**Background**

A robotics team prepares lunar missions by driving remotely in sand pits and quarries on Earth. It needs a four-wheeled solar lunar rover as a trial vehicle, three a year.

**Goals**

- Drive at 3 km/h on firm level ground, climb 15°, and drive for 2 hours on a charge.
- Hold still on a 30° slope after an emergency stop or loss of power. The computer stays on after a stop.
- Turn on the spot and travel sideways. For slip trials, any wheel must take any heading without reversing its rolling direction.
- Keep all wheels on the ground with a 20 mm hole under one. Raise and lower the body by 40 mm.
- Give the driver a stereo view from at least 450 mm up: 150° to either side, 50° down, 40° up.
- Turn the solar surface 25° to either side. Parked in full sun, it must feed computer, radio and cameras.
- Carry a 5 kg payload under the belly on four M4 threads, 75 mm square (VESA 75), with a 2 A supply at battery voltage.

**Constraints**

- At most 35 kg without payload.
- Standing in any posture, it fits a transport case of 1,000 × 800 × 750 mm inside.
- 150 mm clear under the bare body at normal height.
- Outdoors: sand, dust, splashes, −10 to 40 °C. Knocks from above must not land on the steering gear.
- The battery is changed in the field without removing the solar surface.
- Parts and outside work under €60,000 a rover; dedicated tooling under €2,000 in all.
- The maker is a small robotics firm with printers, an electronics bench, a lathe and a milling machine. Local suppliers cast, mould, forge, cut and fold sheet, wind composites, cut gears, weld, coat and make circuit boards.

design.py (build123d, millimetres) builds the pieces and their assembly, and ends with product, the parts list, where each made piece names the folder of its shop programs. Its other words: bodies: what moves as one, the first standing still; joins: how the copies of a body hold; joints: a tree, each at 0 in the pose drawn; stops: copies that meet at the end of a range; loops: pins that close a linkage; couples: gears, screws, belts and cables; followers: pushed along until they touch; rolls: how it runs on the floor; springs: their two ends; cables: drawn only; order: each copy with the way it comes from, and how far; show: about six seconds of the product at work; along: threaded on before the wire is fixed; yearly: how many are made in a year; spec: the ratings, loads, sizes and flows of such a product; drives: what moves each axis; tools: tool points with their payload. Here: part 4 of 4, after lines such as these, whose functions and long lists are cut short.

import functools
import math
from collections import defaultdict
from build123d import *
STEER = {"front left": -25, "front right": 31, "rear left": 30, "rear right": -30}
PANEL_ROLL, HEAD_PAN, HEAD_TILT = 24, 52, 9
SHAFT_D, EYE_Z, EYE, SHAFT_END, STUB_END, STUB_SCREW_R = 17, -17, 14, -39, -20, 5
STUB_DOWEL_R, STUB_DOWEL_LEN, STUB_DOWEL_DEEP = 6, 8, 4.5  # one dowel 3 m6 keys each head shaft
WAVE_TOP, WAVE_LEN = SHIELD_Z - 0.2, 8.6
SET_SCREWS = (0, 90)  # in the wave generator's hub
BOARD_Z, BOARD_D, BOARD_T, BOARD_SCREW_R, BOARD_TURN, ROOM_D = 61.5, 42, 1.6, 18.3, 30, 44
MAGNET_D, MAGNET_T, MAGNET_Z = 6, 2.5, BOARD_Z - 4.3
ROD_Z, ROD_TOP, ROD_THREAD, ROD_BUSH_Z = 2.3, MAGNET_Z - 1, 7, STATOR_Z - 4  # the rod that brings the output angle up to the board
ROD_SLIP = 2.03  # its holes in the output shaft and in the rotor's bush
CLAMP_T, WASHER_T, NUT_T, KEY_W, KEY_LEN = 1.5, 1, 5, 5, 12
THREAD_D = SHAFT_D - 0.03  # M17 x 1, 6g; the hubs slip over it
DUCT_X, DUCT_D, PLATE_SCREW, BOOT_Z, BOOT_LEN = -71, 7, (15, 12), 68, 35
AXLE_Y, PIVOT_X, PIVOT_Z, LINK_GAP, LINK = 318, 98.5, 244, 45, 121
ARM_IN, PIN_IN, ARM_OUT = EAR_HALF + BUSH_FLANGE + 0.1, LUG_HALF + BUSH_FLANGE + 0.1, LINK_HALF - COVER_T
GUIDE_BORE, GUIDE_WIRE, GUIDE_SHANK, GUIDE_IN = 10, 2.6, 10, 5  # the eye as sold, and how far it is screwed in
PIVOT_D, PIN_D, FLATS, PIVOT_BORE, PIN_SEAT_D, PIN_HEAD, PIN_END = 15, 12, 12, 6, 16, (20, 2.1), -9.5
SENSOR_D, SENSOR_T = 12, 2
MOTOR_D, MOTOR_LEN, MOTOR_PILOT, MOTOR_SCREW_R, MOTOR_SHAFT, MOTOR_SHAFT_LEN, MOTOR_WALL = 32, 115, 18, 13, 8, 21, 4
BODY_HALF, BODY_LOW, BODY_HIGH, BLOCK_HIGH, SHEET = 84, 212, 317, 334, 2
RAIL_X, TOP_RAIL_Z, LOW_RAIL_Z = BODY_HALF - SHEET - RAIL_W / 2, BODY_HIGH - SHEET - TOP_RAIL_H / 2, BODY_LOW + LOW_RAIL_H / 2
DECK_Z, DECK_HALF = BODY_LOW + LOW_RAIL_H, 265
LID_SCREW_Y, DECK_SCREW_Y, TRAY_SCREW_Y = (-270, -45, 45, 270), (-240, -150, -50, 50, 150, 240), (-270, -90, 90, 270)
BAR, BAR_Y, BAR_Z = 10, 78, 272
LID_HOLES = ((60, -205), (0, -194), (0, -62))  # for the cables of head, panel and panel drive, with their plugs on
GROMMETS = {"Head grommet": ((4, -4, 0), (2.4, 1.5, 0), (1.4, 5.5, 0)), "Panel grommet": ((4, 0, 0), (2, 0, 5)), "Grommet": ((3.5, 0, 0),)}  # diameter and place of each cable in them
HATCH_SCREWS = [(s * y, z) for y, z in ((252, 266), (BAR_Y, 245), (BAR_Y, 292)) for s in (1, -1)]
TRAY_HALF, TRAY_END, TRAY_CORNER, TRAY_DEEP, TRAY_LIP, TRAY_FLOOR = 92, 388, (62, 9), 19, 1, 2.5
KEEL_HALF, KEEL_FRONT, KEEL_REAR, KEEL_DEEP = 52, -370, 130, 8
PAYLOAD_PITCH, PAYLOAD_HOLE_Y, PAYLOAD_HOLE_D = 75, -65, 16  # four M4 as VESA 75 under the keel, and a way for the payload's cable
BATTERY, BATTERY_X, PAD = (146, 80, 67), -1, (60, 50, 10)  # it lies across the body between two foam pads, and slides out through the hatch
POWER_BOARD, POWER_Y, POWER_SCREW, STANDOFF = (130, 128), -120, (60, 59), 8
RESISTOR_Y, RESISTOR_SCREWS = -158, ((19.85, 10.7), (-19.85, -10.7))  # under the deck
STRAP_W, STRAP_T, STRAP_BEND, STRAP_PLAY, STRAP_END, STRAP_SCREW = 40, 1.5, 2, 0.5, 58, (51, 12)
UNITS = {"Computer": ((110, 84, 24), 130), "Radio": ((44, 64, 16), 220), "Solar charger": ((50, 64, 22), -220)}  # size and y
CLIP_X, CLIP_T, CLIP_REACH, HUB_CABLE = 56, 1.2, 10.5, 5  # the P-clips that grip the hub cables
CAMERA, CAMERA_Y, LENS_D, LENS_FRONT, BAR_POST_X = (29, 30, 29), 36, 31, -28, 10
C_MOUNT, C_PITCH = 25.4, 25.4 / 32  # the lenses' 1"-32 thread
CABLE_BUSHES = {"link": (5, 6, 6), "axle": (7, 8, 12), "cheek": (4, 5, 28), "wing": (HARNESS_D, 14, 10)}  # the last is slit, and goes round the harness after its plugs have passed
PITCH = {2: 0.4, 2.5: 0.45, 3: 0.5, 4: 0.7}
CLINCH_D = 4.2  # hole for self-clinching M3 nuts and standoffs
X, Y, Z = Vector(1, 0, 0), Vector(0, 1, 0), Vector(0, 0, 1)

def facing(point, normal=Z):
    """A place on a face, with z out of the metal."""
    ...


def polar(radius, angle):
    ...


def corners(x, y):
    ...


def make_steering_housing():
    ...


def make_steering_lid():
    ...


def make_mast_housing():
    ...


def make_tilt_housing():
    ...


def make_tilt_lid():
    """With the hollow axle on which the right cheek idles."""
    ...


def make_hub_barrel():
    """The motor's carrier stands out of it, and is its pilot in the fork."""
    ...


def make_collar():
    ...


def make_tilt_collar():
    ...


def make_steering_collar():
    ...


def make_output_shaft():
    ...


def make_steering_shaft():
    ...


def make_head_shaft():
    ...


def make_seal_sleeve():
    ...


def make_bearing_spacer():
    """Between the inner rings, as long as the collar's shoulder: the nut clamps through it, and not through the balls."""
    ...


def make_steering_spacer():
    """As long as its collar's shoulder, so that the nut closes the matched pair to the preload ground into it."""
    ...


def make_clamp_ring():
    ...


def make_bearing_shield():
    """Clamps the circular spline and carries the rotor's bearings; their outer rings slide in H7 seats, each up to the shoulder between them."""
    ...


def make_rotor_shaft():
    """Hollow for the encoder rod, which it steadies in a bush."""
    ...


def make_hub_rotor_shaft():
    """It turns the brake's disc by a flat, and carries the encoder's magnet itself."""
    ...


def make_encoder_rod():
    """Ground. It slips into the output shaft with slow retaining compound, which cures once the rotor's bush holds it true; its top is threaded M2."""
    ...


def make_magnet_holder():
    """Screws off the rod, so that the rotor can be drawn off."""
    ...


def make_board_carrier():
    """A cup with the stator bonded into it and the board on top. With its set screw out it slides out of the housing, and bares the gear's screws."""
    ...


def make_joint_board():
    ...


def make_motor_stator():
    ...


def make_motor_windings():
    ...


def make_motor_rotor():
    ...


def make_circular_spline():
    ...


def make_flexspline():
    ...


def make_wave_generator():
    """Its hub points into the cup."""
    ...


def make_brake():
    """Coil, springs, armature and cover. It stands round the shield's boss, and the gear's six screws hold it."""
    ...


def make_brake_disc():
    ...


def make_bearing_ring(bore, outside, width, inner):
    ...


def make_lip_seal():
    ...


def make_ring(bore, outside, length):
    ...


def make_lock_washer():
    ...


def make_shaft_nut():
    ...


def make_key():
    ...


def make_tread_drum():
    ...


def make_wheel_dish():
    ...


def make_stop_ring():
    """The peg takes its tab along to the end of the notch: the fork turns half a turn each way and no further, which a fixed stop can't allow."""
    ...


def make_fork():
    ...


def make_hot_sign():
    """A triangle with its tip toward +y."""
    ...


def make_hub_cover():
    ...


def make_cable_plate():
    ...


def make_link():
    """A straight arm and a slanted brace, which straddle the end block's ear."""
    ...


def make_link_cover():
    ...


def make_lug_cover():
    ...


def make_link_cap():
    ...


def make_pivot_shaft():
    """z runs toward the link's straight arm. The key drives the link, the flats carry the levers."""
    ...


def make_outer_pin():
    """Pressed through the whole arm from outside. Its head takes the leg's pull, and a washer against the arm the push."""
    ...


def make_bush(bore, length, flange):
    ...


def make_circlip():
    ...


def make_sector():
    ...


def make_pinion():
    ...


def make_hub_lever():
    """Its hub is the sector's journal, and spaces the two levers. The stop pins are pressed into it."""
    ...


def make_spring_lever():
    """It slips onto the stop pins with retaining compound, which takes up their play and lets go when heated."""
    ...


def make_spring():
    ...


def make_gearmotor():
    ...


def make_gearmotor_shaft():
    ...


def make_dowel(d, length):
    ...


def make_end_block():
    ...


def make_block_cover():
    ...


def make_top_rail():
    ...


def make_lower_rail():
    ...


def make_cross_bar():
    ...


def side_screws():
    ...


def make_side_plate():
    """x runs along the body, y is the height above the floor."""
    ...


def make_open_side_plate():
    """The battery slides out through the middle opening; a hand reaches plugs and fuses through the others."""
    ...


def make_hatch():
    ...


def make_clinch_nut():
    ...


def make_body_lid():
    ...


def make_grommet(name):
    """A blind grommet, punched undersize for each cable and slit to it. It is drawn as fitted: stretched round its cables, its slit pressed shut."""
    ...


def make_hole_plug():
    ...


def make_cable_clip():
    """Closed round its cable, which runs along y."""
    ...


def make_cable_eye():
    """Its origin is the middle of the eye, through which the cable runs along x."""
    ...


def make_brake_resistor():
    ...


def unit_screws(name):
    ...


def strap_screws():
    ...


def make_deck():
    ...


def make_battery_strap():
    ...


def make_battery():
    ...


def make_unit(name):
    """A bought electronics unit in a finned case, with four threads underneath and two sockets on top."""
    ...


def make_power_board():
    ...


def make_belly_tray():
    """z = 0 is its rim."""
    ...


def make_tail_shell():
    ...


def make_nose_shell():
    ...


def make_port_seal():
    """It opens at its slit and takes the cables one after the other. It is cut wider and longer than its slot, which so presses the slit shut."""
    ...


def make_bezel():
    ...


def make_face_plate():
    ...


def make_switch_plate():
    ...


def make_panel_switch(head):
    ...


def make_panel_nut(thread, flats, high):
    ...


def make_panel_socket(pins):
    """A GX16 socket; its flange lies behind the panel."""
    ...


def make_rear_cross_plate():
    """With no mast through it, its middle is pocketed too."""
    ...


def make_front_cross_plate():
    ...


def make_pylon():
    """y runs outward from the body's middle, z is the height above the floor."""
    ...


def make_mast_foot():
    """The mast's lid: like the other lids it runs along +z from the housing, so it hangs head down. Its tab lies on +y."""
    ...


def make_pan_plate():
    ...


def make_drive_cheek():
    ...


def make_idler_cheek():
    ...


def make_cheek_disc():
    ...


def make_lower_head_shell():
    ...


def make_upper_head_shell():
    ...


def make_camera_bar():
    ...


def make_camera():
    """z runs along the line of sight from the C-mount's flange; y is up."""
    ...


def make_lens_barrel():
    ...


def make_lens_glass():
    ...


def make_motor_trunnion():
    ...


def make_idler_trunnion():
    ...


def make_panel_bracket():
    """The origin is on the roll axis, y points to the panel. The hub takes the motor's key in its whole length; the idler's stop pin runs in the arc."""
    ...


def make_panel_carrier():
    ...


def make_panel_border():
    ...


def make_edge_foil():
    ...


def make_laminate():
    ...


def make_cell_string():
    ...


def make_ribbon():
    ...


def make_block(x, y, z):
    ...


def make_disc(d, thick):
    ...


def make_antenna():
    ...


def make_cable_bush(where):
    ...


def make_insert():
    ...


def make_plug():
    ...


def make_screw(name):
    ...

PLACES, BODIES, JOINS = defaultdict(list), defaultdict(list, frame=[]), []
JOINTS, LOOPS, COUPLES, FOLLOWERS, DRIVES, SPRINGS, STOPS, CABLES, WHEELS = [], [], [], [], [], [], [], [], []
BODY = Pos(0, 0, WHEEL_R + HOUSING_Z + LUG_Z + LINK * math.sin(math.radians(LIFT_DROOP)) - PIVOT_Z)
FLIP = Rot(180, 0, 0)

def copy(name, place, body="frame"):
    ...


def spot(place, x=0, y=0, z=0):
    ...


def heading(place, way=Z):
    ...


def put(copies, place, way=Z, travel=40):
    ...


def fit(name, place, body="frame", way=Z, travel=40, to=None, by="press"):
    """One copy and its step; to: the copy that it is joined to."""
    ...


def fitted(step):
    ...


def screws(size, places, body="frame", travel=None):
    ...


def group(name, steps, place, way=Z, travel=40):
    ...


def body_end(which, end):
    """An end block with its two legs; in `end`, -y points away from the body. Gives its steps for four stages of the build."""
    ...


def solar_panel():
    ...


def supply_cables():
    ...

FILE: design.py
def rover():
    """Places everything, and gives the order of assembly."""
    deck_place, top = BODY * Pos(0, 0, DECK_Z), BODY * Pos(0, 0, DECK_Z + SHEET)
    deck = fit("Deck", deck_place)
    steps = [deck, *(fit("Standoff", deck_place * Pos(x, POWER_Y + y, 0), way=-Z, to=fitted(deck)) for x, y in corners(*POWER_SCREW))]
    for name, (_, y) in UNITS.items():
        steps += [fit(name, top * Pos(0, y, 0)), screws("ISO7380 M3x6", [deck_place * facing((x, y + v, 0), -Z) for x, v in unit_screws(name)])]
    board, resistor = deck_place * Pos(0, POWER_Y, STANDOFF), deck_place * Pos(0, RESISTOR_Y, 0) * FLIP
    steps += [*(fit("Clinch nut", deck_place * facing((x, y, 0), -Z), to=fitted(deck)) for x, y in strap_screws()),
              *(fit("Clinch nut", resistor * facing((x, y, -SHEET), -Z), to=fitted(deck)) for x, y in RESISTOR_SCREWS),
              fit("Brake resistor", resistor), screws("ISO7380 M3x6", [resistor * Pos(x, y, 2) for x, y in RESISTOR_SCREWS]),
              fit("Battery strap", top * Rot(0, 0, 90)), screws("ISO7380 M3x6", [top * Pos(x, y, STRAP_T) for x, y in strap_screws()]),
              fit("Power board", board), screws("ISO7380 M3x6", [board * Pos(x, y, BOARD_T) for x, y in corners(*POWER_SCREW)]),
              put([copy("Lower rail", BODY * Pos(s * RAIL_X, 0, LOW_RAIL_Z)) for s in (1, -1)], BODY, -Z),
              screws("ISO7380 M3x8", [top * Pos(s * RAIL_X, y, 0) for s in (1, -1) for y in DECK_SCREW_Y])]
    front, rear = body_end("front", BODY * Pos(0, -AXLE_Y, 0)), body_end("rear", BODY * Pos(0, AXLE_Y, 0) * Rot(0, 0, 180))
    steps += [*front[0], *rear[0], put([copy("Top rail", BODY * Pos(s * RAIL_X, 0, TOP_RAIL_Z)) for s in (1, -1)], BODY), *front[1], *rear[1],
              put([copy("Cross bar", BODY * Pos(0, s * BAR_Y, BAR_Z)) for s in (1, -1)], BODY, X, 170)]
    left, right = (BODY * Location(Plane((s * (BODY_HALF - SHEET), 0, 0), s * Y, s * X)) for s in (1, -1))
    hatch_place = right * Pos(0, 0, SHEET)
    closed, opened, hatch = fit("Side plate", left), fit("Open side plate", right), fit("Hatch", hatch_place)
    pad = lambda side, seat: fit("Battery pad", side * facing((0, DECK_Z + SHEET + BATTERY[2] / 2, 0), -Z), to=fitted(seat), by="glue")
    nuts = [fit("Clinch nut", right * facing((y, z, 0), -Z), to=fitted(opened)) for y, z in HATCH_SCREWS]
    steps.append({"group": "right side", "steps": [opened, *nuts]})
    for plate, side in ((fitted(closed), left), ("@right side", right)):  # lowered behind the bushes' flanges
        steps += [{"put": [plate], "path": [heading(side, Z * 2), [0, 0, 120]]}, screws("ISO7380 M3x8", [side * Pos(y, z, SHEET) for y, z in side_screws()])]
    lid_place, tray = BODY * Pos(0, 0, BODY_HIGH - SHEET), BODY * Pos(0, 0, BODY_LOW)
    lid, belly = fit("Body lid", lid_place), fit("Belly tray", tray, way=-Z)
    steps += [*front[2], *rear[2], lid, screws("ISO7380 M3x8", [lid_place * Pos(s * RAIL_X, y, SHEET) for s in (1, -1) for y in LID_SCREW_Y]),
              *(fit(name, lid_place * Pos(x, y, SHEET), to=fitted(lid), by="snap") for name, (x, y) in zip(GROMMETS, LID_HOLES)), *solar_panel(), *front[3], *rear[3],
              belly, screws("ISO4762 M4x16", [tray * facing((s * RAIL_X, y, -8), -Z) for s in (1, -1) for y in TRAY_SCREW_Y], travel=35),
              fit("Hole plug", tray * facing((0, PAYLOAD_HOLE_Y, -TRAY_DEEP - KEEL_DEEP), -Z), travel=15, to=fitted(belly), by="snap"),
              # All leads are plugged in through the openings; then the battery goes in, and the hatch's pad clamps it
              {**pad(left, closed), "travel": 170}, fit("Battery", top * Pos(BATTERY_X, 0, 0), way=-X, travel=170), *group("hatch", [hatch, pad(hatch_place, hatch)], right),
              screws("ISO7380 M3x6", [hatch_place * Pos(y, z, SHEET) for y, z in HATCH_SCREWS])]
    supply_cables()
    return steps


ORDER = rover()


def all_at(name, piece):
    return [place * piece for place in PLACES[name]]


def all_screws(size):
    return all_at("Screw " + size, make_screw(size))


if __name__ == "__main__":
    assembly = Compound(children=[
        *all_at("Steering housing", make_steering_housing()),  # Steering housing
        *all_at("Steering lid", make_steering_lid()),  # Steering lid
        *all_at("Mast housing", make_mast_housing()),  # Mast housing
        *all_at("Tilt housing", make_tilt_housing()),  # Tilt housing
        *all_at("Tilt lid", make_tilt_lid()),  # Tilt lid
        *all_at("Hub barrel", make_hub_barrel()),  # Hub barrel
        *all_at("Collar", make_collar()),  # Collar
        *all_at("Tilt collar", make_tilt_collar()),  # Tilt collar
        *all_at("Steering collar", make_steering_collar()),  # Steering collar
        *all_at("Output shaft", make_output_shaft()),  # Output shaft
        *all_at("Steering shaft", make_steering_shaft()),  # Steering shaft
        *all_at("Head shaft", make_head_shaft()),  # Head shaft
        *all_at("Bearing spacer", make_bearing_spacer()),  # Bearing spacer
        *all_at("Steering spacer", make_steering_spacer()),  # Steering spacer
        *all_at("Seal sleeve", make_seal_sleeve()),  # Seal sleeve
        *all_at("Clamp ring", make_clamp_ring()),  # Clamp ring
        *all_at("Bearing shield", make_bearing_shield()),  # Bearing shield
        *all_at("Rotor shaft", make_rotor_shaft()),  # Rotor shaft
        *all_at("Hub rotor shaft", make_hub_rotor_shaft()),  # Hub rotor shaft
        *all_at("Encoder rod", make_encoder_rod()),  # Encoder rod
        *all_at("Magnet holder", make_magnet_holder()),  # Magnet holder
        *all_at("Board carrier", make_board_carrier()),  # Board carrier
        *all_at("Joint board", make_joint_board()),  # Joint board
        *all_at("Tread drum", make_tread_drum()),  # Tread drum
        *all_at("Wheel dish", make_wheel_dish()),  # Wheel dish
        *all_at("Fork", make_fork()),  # Fork
        *all_at("Stop ring", make_stop_ring()),  # Stop ring
        *all_at("Hub cover", make_hub_cover()),  # Hub cover
        *all_at("Cable plate", make_cable_plate()),  # Cable plate
        *all_at("Link", make_link()),  # Link
        *all_at("Link cover", make_link_cover()),  # Link cover
        *all_at("Lug cover", make_lug_cover()),  # Lug cover
        *all_at("Link cap", make_link_cap()),  # Link cap
        *all_at("Pivot shaft", make_pivot_shaft()),  # Pivot shaft
        *all_at("Outer pin", make_outer_pin()),  # Outer pin
        *all_at("Sector", make_sector()),  # Sector
        *all_at("Pinion", make_pinion()),  # Pinion
        *all_at("Spring lever", make_spring_lever()),  # Spring lever
        *all_at("Hub lever", make_hub_lever()),  # Hub lever
        *all_at("Spring", make_spring()),  # Spring
        *all_at("End block", make_end_block()),  # End block
        *all_at("Block cover", make_block_cover()),  # Block cover
        *all_at("Top rail", make_top_rail()),  # Top rail
        *all_at("Lower rail", make_lower_rail()),  # Lower rail
        *all_at("Cross bar", make_cross_bar()),  # Cross bar
        *all_at("Side plate", make_side_plate()),  # Side plate
        *all_at("Open side plate", make_open_side_plate()),  # Open side plate
        *all_at("Hatch", make_hatch()),  # Hatch
        *all_at("Body lid", make_body_lid()),  # Body lid
        *all_at("Deck", make_deck()),  # Deck
        *all_at("Battery strap", make_battery_strap()),  # Battery strap
        *all_at("Power board", make_power_board()),  # Power board
        *all_at("Belly tray", make_belly_tray()),  # Belly tray
        *all_at("Nose shell", make_nose_shell()),  # Nose shell
        *all_at("Tail shell", make_tail_shell()),  # Tail shell
        *all_at("Port seal", make_port_seal()),  # Port seal
        *all_at("Bezel", make_bezel()),  # Bezel
        *all_at("Face plate", make_face_plate()),  # Face plate
        *all_at("Switch plate", make_switch_plate()),  # Switch plate
        *all_at("Front cross plate", make_front_cross_plate()),  # Front cross plate
        *all_at("Rear cross plate", make_rear_cross_plate()),  # Rear cross plate
        *all_at("Pylon", make_pylon()),  # Pylon
        *all_at("Mast foot", make_mast_foot()),  # Mast foot
        *all_at("Pan plate", make_pan_plate()),  # Pan plate
        *all_at("Drive cheek", make_drive_cheek()),  # Drive cheek
        *all_at("Idler cheek", make_idler_cheek()),  # Idler cheek
        *all_at("Cheek disc", make_cheek_disc()),  # Cheek disc
        *all_at("Lower head shell", make_lower_head_shell()),  # Lower head shell
        *all_at("Upper head shell", make_upper_head_shell()),  # Upper head shell
        *all_at("Camera bar", make_camera_bar()),  # Camera bar
        *all_at("Motor trunnion", make_motor_trunnion()),  # Motor trunnion
        *all_at("Idler trunnion", make_idler_trunnion()),  # Idler trunnion
        *all_at("Panel bracket", make_panel_bracket()),  # Panel bracket
        *all_at("Panel carrier", make_panel_carrier()),  # Panel carrier
        *all_at("Panel border", make_panel_border()),  # Panel border
        *all_at("Motor stator", make_motor_stator()),  # Motor stator
        *all_at("Motor windings", make_motor_windings()),  # Motor windings
        *all_at("Motor rotor", make_motor_rotor()),  # Motor rotor
        *all_at("Circular spline 50", make_circular_spline()),  # Circular spline 50
        *all_at("Flexspline 50", make_flexspline()),  # Flexspline 50
        *all_at("Wave generator 50", make_wave_generator()),  # Wave generator 50
        *all_at("Circular spline 100", make_circular_spline()),  # Circular spline 100
        *all_at("Flexspline 100", make_flexspline()),  # Flexspline 100
        *all_at("Wave generator 100", make_wave_generator()),  # Wave generator 100
        *all_at("Brake", make_brake()),  # Brake
        *all_at("Brake disc", make_brake_disc()),  # Brake disc
        *all_at("Bearing 6903 outer ring", make_bearing_ring(17, 30, 7, False)),  # Bearing 6903 outer ring
        *all_at("Bearing 6903 inner ring", make_bearing_ring(17, 30, 7, True)),  # Bearing 6903 inner ring
        *all_at("Bearing 7903 outer ring", make_bearing_ring(17, 30, 7, False)),  # Bearing 7903 outer ring
        *all_at("Bearing 7903 inner ring", make_bearing_ring(17, 30, 7, True)),  # Bearing 7903 inner ring
        *all_at("Bearing 686 outer ring", make_bearing_ring(6, 13, 5, False)),  # Bearing 686 outer ring
        *all_at("Bearing 686 inner ring", make_bearing_ring(6, 13, 5, True)),  # Bearing 686 inner ring
        *all_at("Bearing 6801 outer ring", make_bearing_ring(12, 21, 5, False)),  # Bearing 6801 outer ring
        *all_at("Bearing 6801 inner ring", make_bearing_ring(12, 21, 5, True)),  # Bearing 6801 inner ring
        *all_at("Lip seal", make_lip_seal()),  # Lip seal
        *all_at("Encoder magnet", make_disc(MAGNET_D, MAGNET_T)),  # Encoder magnet
        *all_at("Rotor shim", make_ring(6.05, 8, 1)),  # Rotor shim
        *all_at("Rod bush", make_ring(ROD_SLIP, 5, 3)),  # Rod bush
        *all_at("Key", make_key()),  # Key
        *all_at("Lock washer", make_lock_washer()),  # Lock washer
        *all_at("Shaft nut", make_shaft_nut()),  # Shaft nut
        *all_at("Cable boot", make_ring(HUB_CABLE, DUCT_D - 0.05, BOOT_LEN)),  # Cable boot
        *all_at("Cable clip", make_cable_clip()),  # Cable clip
        *all_at("Cable eye", make_cable_eye()),  # Cable eye
        *all_at("Hot sign", make_hot_sign()),  # Hot sign
        *all_at("Cable bush 6x6", make_cable_bush("link")),  # Cable bush 6x6
        *all_at("Cable bush 8x12", make_cable_bush("axle")),  # Cable bush 8x12
        *all_at("Cable bush 5x28", make_cable_bush("cheek")),  # Cable bush 5x28
        *all_at("Cable bush 14x10", make_cable_bush("wing")),  # Cable bush 14x10
        *all_at("Duct plug", make_plug()),  # Duct plug
        *all_at("Bush 8", make_bush(8, 9.5, 15)),  # Bush 8
        *all_at("Bush 12", make_bush(12, 9, 20)),  # Bush 12
        *all_at("Bush 15", make_bush(15, 9, 23)),  # Bush 15
        *all_at("Circlip", make_circlip()),  # Circlip
        *all_at("Thrust washer", make_ring(PIN_D, 18, ARM_IN - PIN_IN)),  # Thrust washer
        *all_at("Angle sensor", make_disc(SENSOR_D, SENSOR_T)),  # Angle sensor
        *all_at("Gearmotor", make_gearmotor()),  # Gearmotor
        *all_at("Gearmotor shaft", make_gearmotor_shaft()),  # Gearmotor shaft
        *all_at("Stop pin", make_dowel(4, 20)),  # Stop pin
        *all_at("Block dowel", make_dowel(4, 12)),  # Block dowel
        *all_at("Trunnion pin", make_dowel(8, 24)),  # Trunnion pin
        *all_at("Panel stop", make_dowel(4, 16)),  # Panel stop
        *all_at("Stop peg", make_dowel(3, 10)),  # Stop peg

        *all_at("Flange dowel", make_dowel(3, STUB_DOWEL_LEN)),  # Flange dowel
        *all_at("Standoff", make_ring(3, CLINCH_D, STANDOFF)),  # Standoff
        *all_at("Clinch nut", make_clinch_nut()),  # Clinch nut
        *all_at("Brake resistor", make_brake_resistor()),  # Brake resistor
        *all_at("Computer", make_unit("Computer")),  # Computer
        *all_at("Radio", make_unit("Radio")),  # Radio
        *all_at("Solar charger", make_unit("Solar charger")),  # Solar charger
        *all_at("Battery", make_battery()),  # Battery
        *all_at("Battery pad", make_block(*PAD)),  # Battery pad
        *all_at("Antenna", make_antenna()),  # Antenna
        *all_at("Grommet", make_grommet("Grommet")),  # Grommet
        *all_at("Panel grommet", make_grommet("Panel grommet")),  # Panel grommet
        *all_at("Head grommet", make_grommet("Head grommet")),  # Head grommet
        *all_at("Hole plug", make_hole_plug()),  # Hole plug
        *all_at("Insert", make_insert()),  # Insert
        *all_at("Stop button", make_panel_switch(30)),  # Stop button
        *all_at("Isolator", make_panel_switch(20)),  # Isolator
        *all_at("Switch nut", make_panel_nut(22, 26, 2.5)),  # Switch nut
        *all_at("Charge socket", make_panel_socket(2)),  # Charge socket
        *all_at("Data socket", make_panel_socket(8)),  # Data socket
        *all_at("Socket nut", make_panel_nut(16, 18, 2)),  # Socket nut
        *all_at("Camera", make_camera()),  # Camera
        *all_at("Lens barrel", make_lens_barrel()),  # Lens barrel
        *all_at("Lens glass", make_lens_glass()),  # Lens glass
        *all_at("Solar laminate", make_laminate()),  # Solar laminate
        *all_at("Cell string", make_cell_string()),  # Cell string
        *all_at("Tabbing ribbon", make_ribbon()),  # Tabbing ribbon
        *all_at("Edge foil", make_edge_foil()),  # Edge foil
        *all_screws("ISO10642 M2.5x6"),  # Screw ISO10642 M2.5x6
        *all_screws("ISO10642 M2.5x8"),  # Screw ISO10642 M2.5x8
        *all_screws("ISO10642 M2x6"),  # Screw ISO10642 M2x6
        *all_screws("ISO10642 M2x8"),  # Screw ISO10642 M2x8
        *all_screws("ISO10642 M3x10"),  # Screw ISO10642 M3x10
        *all_screws("ISO10642 M3x12"),  # Screw ISO10642 M3x12
        *all_screws("ISO10642 M3x8"),  # Screw ISO10642 M3x8
        *all_screws("ISO10642 M4x12"),  # Screw ISO10642 M4x12
        *all_screws("ISO4026 M2x4"),  # Screw ISO4026 M2x4
        *all_screws("ISO4026 M3x4"),  # Screw ISO4026 M3x4
        *all_screws("ISO4026 M3x6"),  # Screw ISO4026 M3x6
        *all_screws("ISO4762 M2.5x25"),  # Screw ISO4762 M2.5x25
        *all_screws("ISO4762 M2.5x30"),  # Screw ISO4762 M2.5x30
        *all_screws("ISO4762 M2.5x8"),  # Screw ISO4762 M2.5x8
        *all_screws("ISO4762 M2x4"),  # Screw ISO4762 M2x4
        *all_screws("ISO4762 M3x10"),  # Screw ISO4762 M3x10
        *all_screws("ISO4762 M3x12"),  # Screw ISO4762 M3x12
        *all_screws("ISO4762 M3x25"),  # Screw ISO4762 M3x25
        *all_screws("ISO4762 M3x30"),  # Screw ISO4762 M3x30
        *all_screws("ISO4762 M3x8 12.9"),  # Screw ISO4762 M3x8 12.9
        *all_screws("ISO4762 M4x12"),  # Screw ISO4762 M4x12
        *all_screws("ISO4762 M4x16"),  # Screw ISO4762 M4x16
        *all_screws("ISO4762 M4x8"),  # Screw ISO4762 M4x8
        *all_screws("ISO7380 M2.5x20"),  # Screw ISO7380 M2.5x20
        *all_screws("ISO7380 M3x6"),  # Screw ISO7380 M3x6
        *all_screws("ISO7380 M3x8"),  # Screw ISO7380 M3x8
    ])

AL, AL_HARD, AL_SHEET, STAINLESS = "aluminium 6061-T6", "aluminium 7075-T6", "aluminium 5052-H32", "stainless steel 303"
CHAMPAGNE, TREAD, PALE, SILVER = "#b3ac99 anodised aluminium", "#bdb4ab anodised aluminium", "#c4c0bd anodised aluminium", "#b6b7c0 anodised aluminium"
GOLD, BROWN, BRIGHT, PAINT = "#b89650 anodised aluminium", "#4f3220 anodised aluminium", "aluminium", "#b9bac5 paint"
STEEL, BRONZE, BLACK, BOARD = "stainless steel", "bronze", "blackened steel", "green"
MADE = {
    "Steering housing": (AL, CHAMPAGNE),
    "Steering lid": (AL, CHAMPAGNE),
    "Mast housing": (AL, CHAMPAGNE),
    "Tilt housing": (AL, CHAMPAGNE),
    "Tilt lid": (AL, BRIGHT),
    "Hub barrel": (AL, CHAMPAGNE),
    "Collar": (AL, CHAMPAGNE),
    "Output shaft": (STAINLESS, STEEL),
    "Head shaft": (STAINLESS, STEEL),
    "Bearing spacer": (STAINLESS, STEEL),
    "Seal sleeve": (STAINLESS, STEEL),
    "Clamp ring": ("stainless steel 304", STEEL),
    "Bearing shield": (AL, BRIGHT),
    "Rotor shaft": (STAINLESS, STEEL),
    "Encoder rod": (STAINLESS, STEEL),
    "Board carrier": (AL, PALE),
    "Joint board": ("FR4", BOARD),
    "Tread drum": (AL, TREAD),
    "Wheel dish": (AL, TREAD),
    "Fork": (AL_HARD, CHAMPAGNE),
    "Hub cover": (AL_SHEET, CHAMPAGNE),
    "Cable plate": (AL_SHEET, CHAMPAGNE),
    "Link": (AL_HARD, CHAMPAGNE),
    "Link cover": (AL_SHEET, PALE),
    "Lug cover": (AL_SHEET, CHAMPAGNE),
    "Link cap": (AL, SILVER),
    "Pivot shaft": ("alloy steel 42CrMo4", BLACK),
    "Outer pin": (STAINLESS, STEEL),
    "Sector": ("phosphor bronze", BRONZE),
    "Pinion": ("steel C45", BLACK),
    "Spring lever": (AL_HARD, BRIGHT),
    "End block": (AL, SILVER),
    "Block cover": (AL, SILVER),
    "Top rail": (AL, BRIGHT),
    "Lower rail": (AL, BRIGHT),
    "Cross bar": (AL, BRIGHT),
    "Side plate": (AL_SHEET, BROWN),
    "Body lid": (AL_SHEET, BRIGHT),
    "Deck": (AL_SHEET, BRIGHT),
    "Battery strap": (AL_SHEET, BRIGHT),
    "Power board": ("FR4", BOARD),
    "Belly tray": (AL, GOLD),
    "Nose shell": ("resin", PAINT),
    "Tail shell": ("resin", PAINT),
    "Bezel": (AL, PALE),
    "Face plate": (AL_SHEET, PALE),
    "Switch plate": (AL_SHEET, PALE),
    "Front cross plate": (AL, PAINT),
    "Rear cross plate": (AL, PAINT),
    "Pylon": (AL, SILVER),
    "Mast foot": (AL, SILVER),
    "Pan plate": (AL, BRIGHT),
    "Drive cheek": (AL, SILVER),
    "Idler cheek": (AL, SILVER),
    "Cheek disc": (AL_SHEET, SILVER),
    "Lower head shell": ("resin", PAINT),
    "Upper head shell": ("resin", PAINT),
    "Camera bar": (AL_SHEET, BRIGHT),
    "Motor trunnion": (AL, BRIGHT),
    "Idler trunnion": (AL, BRIGHT),
    "Panel bracket": (AL_HARD, BRIGHT),
    "Panel carrier": (AL_SHEET, BRIGHT),
    "Panel border": (AL_SHEET, SILVER),
    "Tilt collar": (AL, CHAMPAGNE),
    "Steering collar": (AL, CHAMPAGNE),
    "Steering shaft": (STAINLESS, STEEL),
    "Steering spacer": (STAINLESS, STEEL),
    "Stop ring": ("stainless steel 304", STEEL),
    "Hub rotor shaft": (STAINLESS, STEEL),
    "Magnet holder": (AL, BRIGHT),
    "Hub lever": (AL_HARD, BRIGHT),
    "Open side plate": (AL_SHEET, BROWN),
    "Hatch": (AL_SHEET, BROWN),
    "Port seal": ("rubber EPDM", "black rubber"),
}


def threads(d, pitch, *ends, male=False):
    return [{"male": male, "d": d, "pitch": pitch, "from": list(a), "to": list(b)} for a, b in ends]


def bought(what, material, finish, grams, **more):
    return {"bought": what, "material": material, "finish": finish, "grams": grams, **more}


MOTOR = "frameless brushless motor kit 40 x 8, bore 17, 24 V, 0.1 N m, peak 0.28 N m, with Hall board"
GEARS = {ratio: f"strain wave reducer, cup component set 11, {ratio} to 1, {rated} N m, boss with bore 6 for six M3" for ratio, rated in ((50, 3.5), (100, 5))}
BRAKE = "spring-applied holding brake 0.15 N m, 24 V 4 W, 40 x 13, D bore 8"
GEARMOTOR = "planetary gear motor 32 mm, brushless 24 V 40 W, 690 to 1, 8 N m, with holding brake, encoder and CAN controller"
CAMERA_UNIT = "colour camera 29 mm, 5 V 2 W, with C-mount lens"
SOLAR = "solar laminate 511 x 499, 45 silicon cells on a sandwich back, 22 V 36 W, 34 V open at -40 C"
UNIT_NAMES = {"Computer": ("FPGA computer with inertial unit and CAN, 12 V 10 W", 260), "Radio": ("data radio 2.4 GHz with antenna socket, 12 V 4 W", 70),
              "Solar charger": ("peak power solar charger, buck-boost, 10 to 50 V in, 25.2 V 2 A out", 110)}
BOUGHT = {
    "Motor stator": bought(MOTOR, "laminated silicon steel", "steel", 29.5),
    "Motor windings": bought(MOTOR, "copper, potted", "copper", 31.5),
    "Motor rotor": bought(MOTOR, "steel ring with neodymium magnets", "nickel", 22.4),
    **{f"Circular spline {r}": bought(name, "cast iron", "grey steel", 25) for r, name in GEARS.items()},
    **{f"Flexspline {r}": bought(name, "alloy steel", "bright steel", 10) for r, name in GEARS.items()},
    **{f"Wave generator {r}": bought(name, "bearing steel", "bright steel", 15, threads=threads(2, 0.4, *([(*polar(r, a), 1.8 - WAVE_LEN) for r in (2.5, 6.25)] for a in SET_SCREWS))) for r, name in GEARS.items()},
    **{f"Bearing {size} {ring} ring": {"bought": f"BEARING {size}"} for size in (6903, 686, 6801) for ring in ("outer", "inner")},
    **{f"Bearing 7903 {ring} ring": bought("angular contact ball bearing 7903, 17 x 30 x 7, 25 degrees, matched back to back, light preload", "bearing steel", "bright steel", grams)
       for ring, grams in (("outer", 11), ("inner", 6))},
    "Brake": bought(BRAKE, "steel with a copper coil", "zinc steel", 68),
    "Brake disc": bought(BRAKE, "friction lining on steel", "dark grey paint", 3),
    "Rotor shim": bought("shim washer 6 x 8 x 1, steel", "steel C45", "bright steel", 0.17),
    "Rod bush": bought("sintered bronze bush 2 x 5 x 3", "sintered bronze", BRONZE, 0.33),
    "Lip seal": bought("rotary lip seal 20 x 30 x 3, FKM with PTFE lip", "rubber FKM", "black rubber", 1.5),
    "Encoder magnet": bought("disc magnet 6 x 2.5, magnetised across", "neodymium", "nickel", 0.53),
    "Key": bought("parallel key DIN6885 A 5 x 5 x 12, C45+C", "steel C45", "bright steel", 2.1),
    "Lock washer": bought("lock washer MB3 with tabs, stainless", "stainless steel 304", STEEL, 3),
    "Shaft nut": bought("slotted shaft nut KM3 M17x1, stainless", "stainless steel 304", STEEL, 13, threads=threads(THREAD_D, 1, ((0, 0, 0), (0, 0, NUT_T)))),
    "Duct plug": bought("blanking plug 5 mm", "silicone", "grey rubber", 0.1),
    **{f"Bush {d}": bought(f"flanged composite bush {d} x {d + 2} x {long}, flange {flange}", "mild steel strip with sintered bronze and PTFE lining", "tin-plated steel", grams)
       for d, long, flange, grams in ((8, 9.5, 15, 2.75), (12, 9, 20, 3.96), (15, 9, 23, 4.81))},
    "Circlip": bought("shaft circlip DIN 471 12 x 1, groove 11.5 x 1.1", "spring steel", "blackened spring steel", 0.5, flexible=True),
    "Thrust washer": bought("shim ring 12 x 18 x 2, steel, DIN 988", "steel C45", "bright steel", 2.2),
    "Spring": bought("die spring ISO 10243 red, hole 20, rod 10, free length 25, 216 N/mm", "spring steel", "red paint", 25),
    "Angle sensor": bought("magnetic angle sensor module, round, 12 x 2, 5 V, 12 bit, with its lead from the back", "FR4", "black plastic", 0.5),
    "Gearmotor": bought(GEARMOTOR, "steel", "black steel", 400, threads=threads(3, 0.5, *(((*polar(MOTOR_SCREW_R, a), 0), (*polar(MOTOR_SCREW_R, a), -6)) for a in range(45, 360, 90)))),
    "Gearmotor shaft": bought(GEARMOTOR, "steel", "bright steel", 14),
    "Stop pin": {"bought": "ISO2338 4x20"},
    "Block dowel": {"bought": "ISO2338 4x12"},
    "Trunnion pin": {"bought": "ISO2338 8x24"},
    "Panel stop": {"bought": "ISO2338 4x16"},
    "Stop peg": bought("hardened dowel pin 3 m6 x 10, steel, ISO 8734", "hardened steel", "bright steel", 0.55),
    "Flange dowel": bought("hardened dowel pin 3 m6 x 8, steel, ISO 8734", "hardened steel", "bright steel", 0.44),
    "Standoff": {"bought": "STANDOFF M3x8"},
    "Clinch nut": {"bought": "CLINCH M3"},
    "Brake resistor": bought("aluminium-housed wirewound resistor 8.2 ohm 50 W", "aluminium", GOLD, 32),
    **{name: bought(what, "aluminium", "dark grey paint", grams, threads=threads(3, 0.5, *(((x, y, 0), (x, y, 6)) for x, y in unit_screws(name)))) for name, (what, grams) in UNIT_NAMES.items()},
    "Battery": bought("lithium-ion battery pack 6S5P 22.2 V 15 Ah 30 A, with protection board and thermistor", "lithium-ion cells", "blue plastic", 1550),
    "Battery pad": bought("self-adhesive EPDM foam pad 60 x 50 x 15, squeezed to 10", "foam", "black rubber", 6),
    "Antenna": bought("self-adhesive puck antenna 2.4 GHz, 20 x 10, all-round, needs no ground plane, with 1.37 mm coaxial lead", "ABS", "black plastic", 6),
    **{f"Cable bush {d:g}x{long:g}": bought(f"silicone sleeving {bore:g} x {d:g}, cut to {long:g}", "silicone", "black rubber", round((d**2 - bore**2) * long / 1100, 2))
       for bore, d, long in CABLE_BUSHES.values()},
    "Cable boot": bought("adhesive-lined strain relief sleeve, shrunk onto the cable, 5 x 7 x 35", "rubber EPDM", "black rubber", 0.7),
    "Cable clip": bought("nylon P-clip 5 mm, 10 wide, M4, black", "PA6", "black plastic", 0.6),
    "Cable eye": bought("screw eye with metric thread M3 x 10, eye 10, stainless, with threadlocker", "stainless steel 304", STEEL, 2.2,
                        threads=threads(3, PITCH[3], [(0, 0, z - GUIDE_BORE / 2 - GUIDE_WIRE) for z in (-GUIDE_SHANK, -1.5)], male=True)),
    "Hole plug": bought("hole plug 16 mm, flat head 20, panel 0.8 to 3.2", "PA6", "black plastic", 0.9),
    "Hot sign": bought("self-adhesive warning sign ISO 7010 W017, hot surface, triangle 12.5 mm, laminated polyester, for -40 to 150 C", "polyester", "#f2b800 plastic", 0.02),
    **{name: bought(f"blind rubber grommet for a 20 mm hole, 2 mm panel, punched and slit for {len(bores)} cable{'s' * (len(bores) > 1)}", "rubber EPDM", "black rubber", 2.9, flexible=True)
       for name, bores in GROMMETS.items()},
    "Insert": bought("knurled brass thread insert for bonding, M2.5, 3.5 x 4", "brass", "brass", 0.16, threads=threads(2.5, 0.45, ((0, 0, 0), (0, 0, -4)))),
    "Stop button": bought("emergency stop button 22 mm, 30 mm head, twist release, 1 NC, 24 V 3 A", "PA6", "red plastic", 35, threads=threads(22, 1, ((0, 0, 0), (0, 0, -12)), male=True)),
    "Isolator": bought("battery isolator switch 22 mm, 32 V 30 A", "PA6", "black plastic", 40, threads=threads(22, 1, ((0, 0, 0), (0, 0, -12)), male=True)),
    "Switch nut": bought("hex lock nut M22x1, 26 across flats, 2.5 high", "brass", "nickel", 4.7, threads=threads(22, 1, ((0, 0, 0), (0, 0, 2.5)))),
    **{name: bought(f"GX aviation connector, 16 mm panel socket, {pins} pins, 125 V, {amps} A", "zinc", "nickel", 11.5, threads=threads(16, 1, ((0, 0, 0), (0, 0, 11.5)), male=True))
       for name, pins, amps in (("Charge socket", 2, 7), ("Data socket", 8, 5))},
    "Socket nut": bought("hex lock nut M16x1, 18 across flats, 2 high", "brass", "nickel", 1.3, threads=threads(16, 1, ((0, 0, 0), (0, 0, 2)))),
    "Camera": bought(CAMERA_UNIT, "aluminium", "black paint", 40, threads=threads(2.5, 0.45, *(((x, CAMERA[2] / 2, -CAMERA[1] / 2), (x, CAMERA[2] / 2 - 5, -CAMERA[1] / 2)) for x in (-10, 10)))
                     + threads(C_MOUNT, C_PITCH, ((0, 0, 0), (0, 0, -6)))),
    "Lens barrel": bought(CAMERA_UNIT, "aluminium", "black paint", 65, threads=threads(C_MOUNT, C_PITCH, ((0, 0, 0), (0, 0, -4)), male=True)),
    "Lens glass": bought(CAMERA_UNIT, "glass", "#14261c plastic", 2),
    "Solar laminate": bought(SOLAR, "glass-epoxy sandwich", "#a9b0a6 plastic", 620),
    "Cell string": bought(SOLAR, "silicon", "#38343a plastic", 20),
    "Tabbing ribbon": bought(SOLAR, "tinned copper", "#7d7a7c paint", 1),
    "Edge foil": bought("self-adhesive aluminised polyimide foil, 30 mm wide", "polyimide", "#c9801c paint", 12, flexible=True),
    **{name: {"bought": name.removeprefix("Screw "), "finish": BLACK if name.endswith("12.9") else STEEL} for name in PLACES if name.startswith("Screw ")},
}

PIECES = {name: {"folder": name.lower().replace(" ", "_"), "material": material, "finish": finish} for name, (material, finish) in MADE.items()}
for name in ("Output shaft", "Steering shaft"):
    PIECES[name]["threads"] = threads(THREAD_D, 1, ((0, 0, SHAFT_END), (0, 0, EYE_Z - EYE)), male=True)
PIECES["Encoder rod"]["threads"] = threads(2, PITCH[2], ((0, 0, ROD_TOP - ROD_Z), (0, 0, ROD_TOP - ROD_Z - ROD_THREAD)), male=True)
PIECES["Magnet holder"]["threads"] = threads(2, PITCH[2], ((0, 0, 0), (0, 0, -6)))

product = {
    "name": "Four-wheeled solar lunar rover",
    "yearly": 3,
    "pieces": {**PIECES, **BOUGHT},
    "bodies": dict(BODIES),
    "joins": JOINS,
    "joints": JOINTS,
    "loops": LOOPS,
    "couples": COUPLES,
    "followers": FOLLOWERS,
    "stops": STOPS,
    "springs": SPRINGS,
    "drives": DRIVES,
    "rolls": {"along": [0, -1, 0], "wheels": WHEELS},
    # The rover has no tool; its payload is screwed under the keel
    "tools": [{"on": "Belly tray-1", "at": spot(BODY, z=BODY_LOW - TRAY_DEEP - KEEL_DEEP), "payload_kg": 5}],
    # Battery rail: 22.2 V, 15 Ah, 30 A, through the power board's 25 A fuse and the isolator. The panel's charger (2 A, 3 A fuse) and the tail's
    # charge socket (5 A fuse, and a diode that keeps its pins dead) feed the battery's side of the isolator. A 2 A lead to the keel serves the payload.
    # Stop circuit: 1.5 A fuse, stop button, then the coil of the first 30 A relay and a two-pole pilot relay, which also needs the computer's RUN
    # (dropped by its watchdog, by a stop over the radio, and when the link is lost). One pole fills the drive rail through a slow 1 A fuse and
    # 3.3 ohm; the other gives the brake rail, 0.7 A, which feeds the four wheel brakes and the coil of the second 30 A relay.
    # Drive rail: the battery rail behind both 30 A relays in series; the second closes when the rail is full. No one welded relay keeps either rail
    # alive. The computer reads button, rail and the point between the relays, so it finds each welded relay, and keeps the rail's sum under 20 A.
    # From 27 V on, a chopper puts what the motors give back into the 8.2 ohm resistor (89 W).
    # 12 V rail, 2 A, from the power board's converter: computer and radio. The computer feeds both cameras with 5 V, 1 A, by the camera cable,
    # reads the panel's angle sensor, and has the tail's data socket. The radio's coaxial lead runs in the head's harness to the antenna.
    # Each of the ten frameless motors, with its Hall board and encoder, hangs on the joint board behind it (8 A peak a phase, 3.3 V made on
    # the board), which a four-core cable joins to its own socket and fuse on the power board: drive rail, return and the CAN pair.
    # Wheels: 3.3 A at rated torque and top speed, held under 6 A; AWG 20 and 7.5 A blade fuses. Steering and head: under 2 A; AWG 24 and 3 A.
    # A wheel's cable is a robot cable with a matt PUR jacket, rated for a twist of 360 degrees a metre each way, and clipped so that it twists equally at both steering stops.
    # The five gear motors have controller, encoder and brake output built in, and the steering's cable and fuse; their brakes close as the drive rail drops.
    # Each link's angle sensor takes 5 V from its lift motor's controller, and gives its signal there.
    # After a restart within 10 degrees of half a turn, a steering drive creeps against its stop ring to learn which end it is at.
    "cables": CABLES,
    # Every screw in metal goes in with medium threadlocker. Glue on metal seats is retaining compound, which lets go when heated.
    # Against sand and splashes, the shells, block covers, lid, sides and tray are bedded on a bead of peelable silicone, as is the mast's foot in the nose.
    "order": ORDER,
    "show": [{"move": {**{f"{leg} steering": -angle for leg, angle in STEER.items()}, "head pan": -HEAD_PAN, "head tilt": 20}, "seconds": 1.2},
             {"move": {"roll": 450, "panel roll": -2 * PANEL_ROLL, "head tilt": -15}, "seconds": 1.8},
             {"move": {"roll": 600, "front left lift": 22, "front left spring": 0, "rear right lift": 12, "rear right spring": 0, "head pan": -120}, "seconds": 1.2},
             {"move": {"front left lift": 0, "front left spring": 0, "rear right lift": 0, "rear right spring": 0, "head pan": 0, "head tilt": 0, "panel roll": 0,
                       **{f"{leg} steering": turn - STEER[leg] for leg, turn in zip(STEER, (-50, 50, 50, -50))}}, "seconds": 1.8}],
    "spec": {"grams": 30000, "volts": 22.2, "size": [870, 700, 575], "mates": [["Belly tray-1", "VESA 75"]]},  # mass and size are round estimates
}
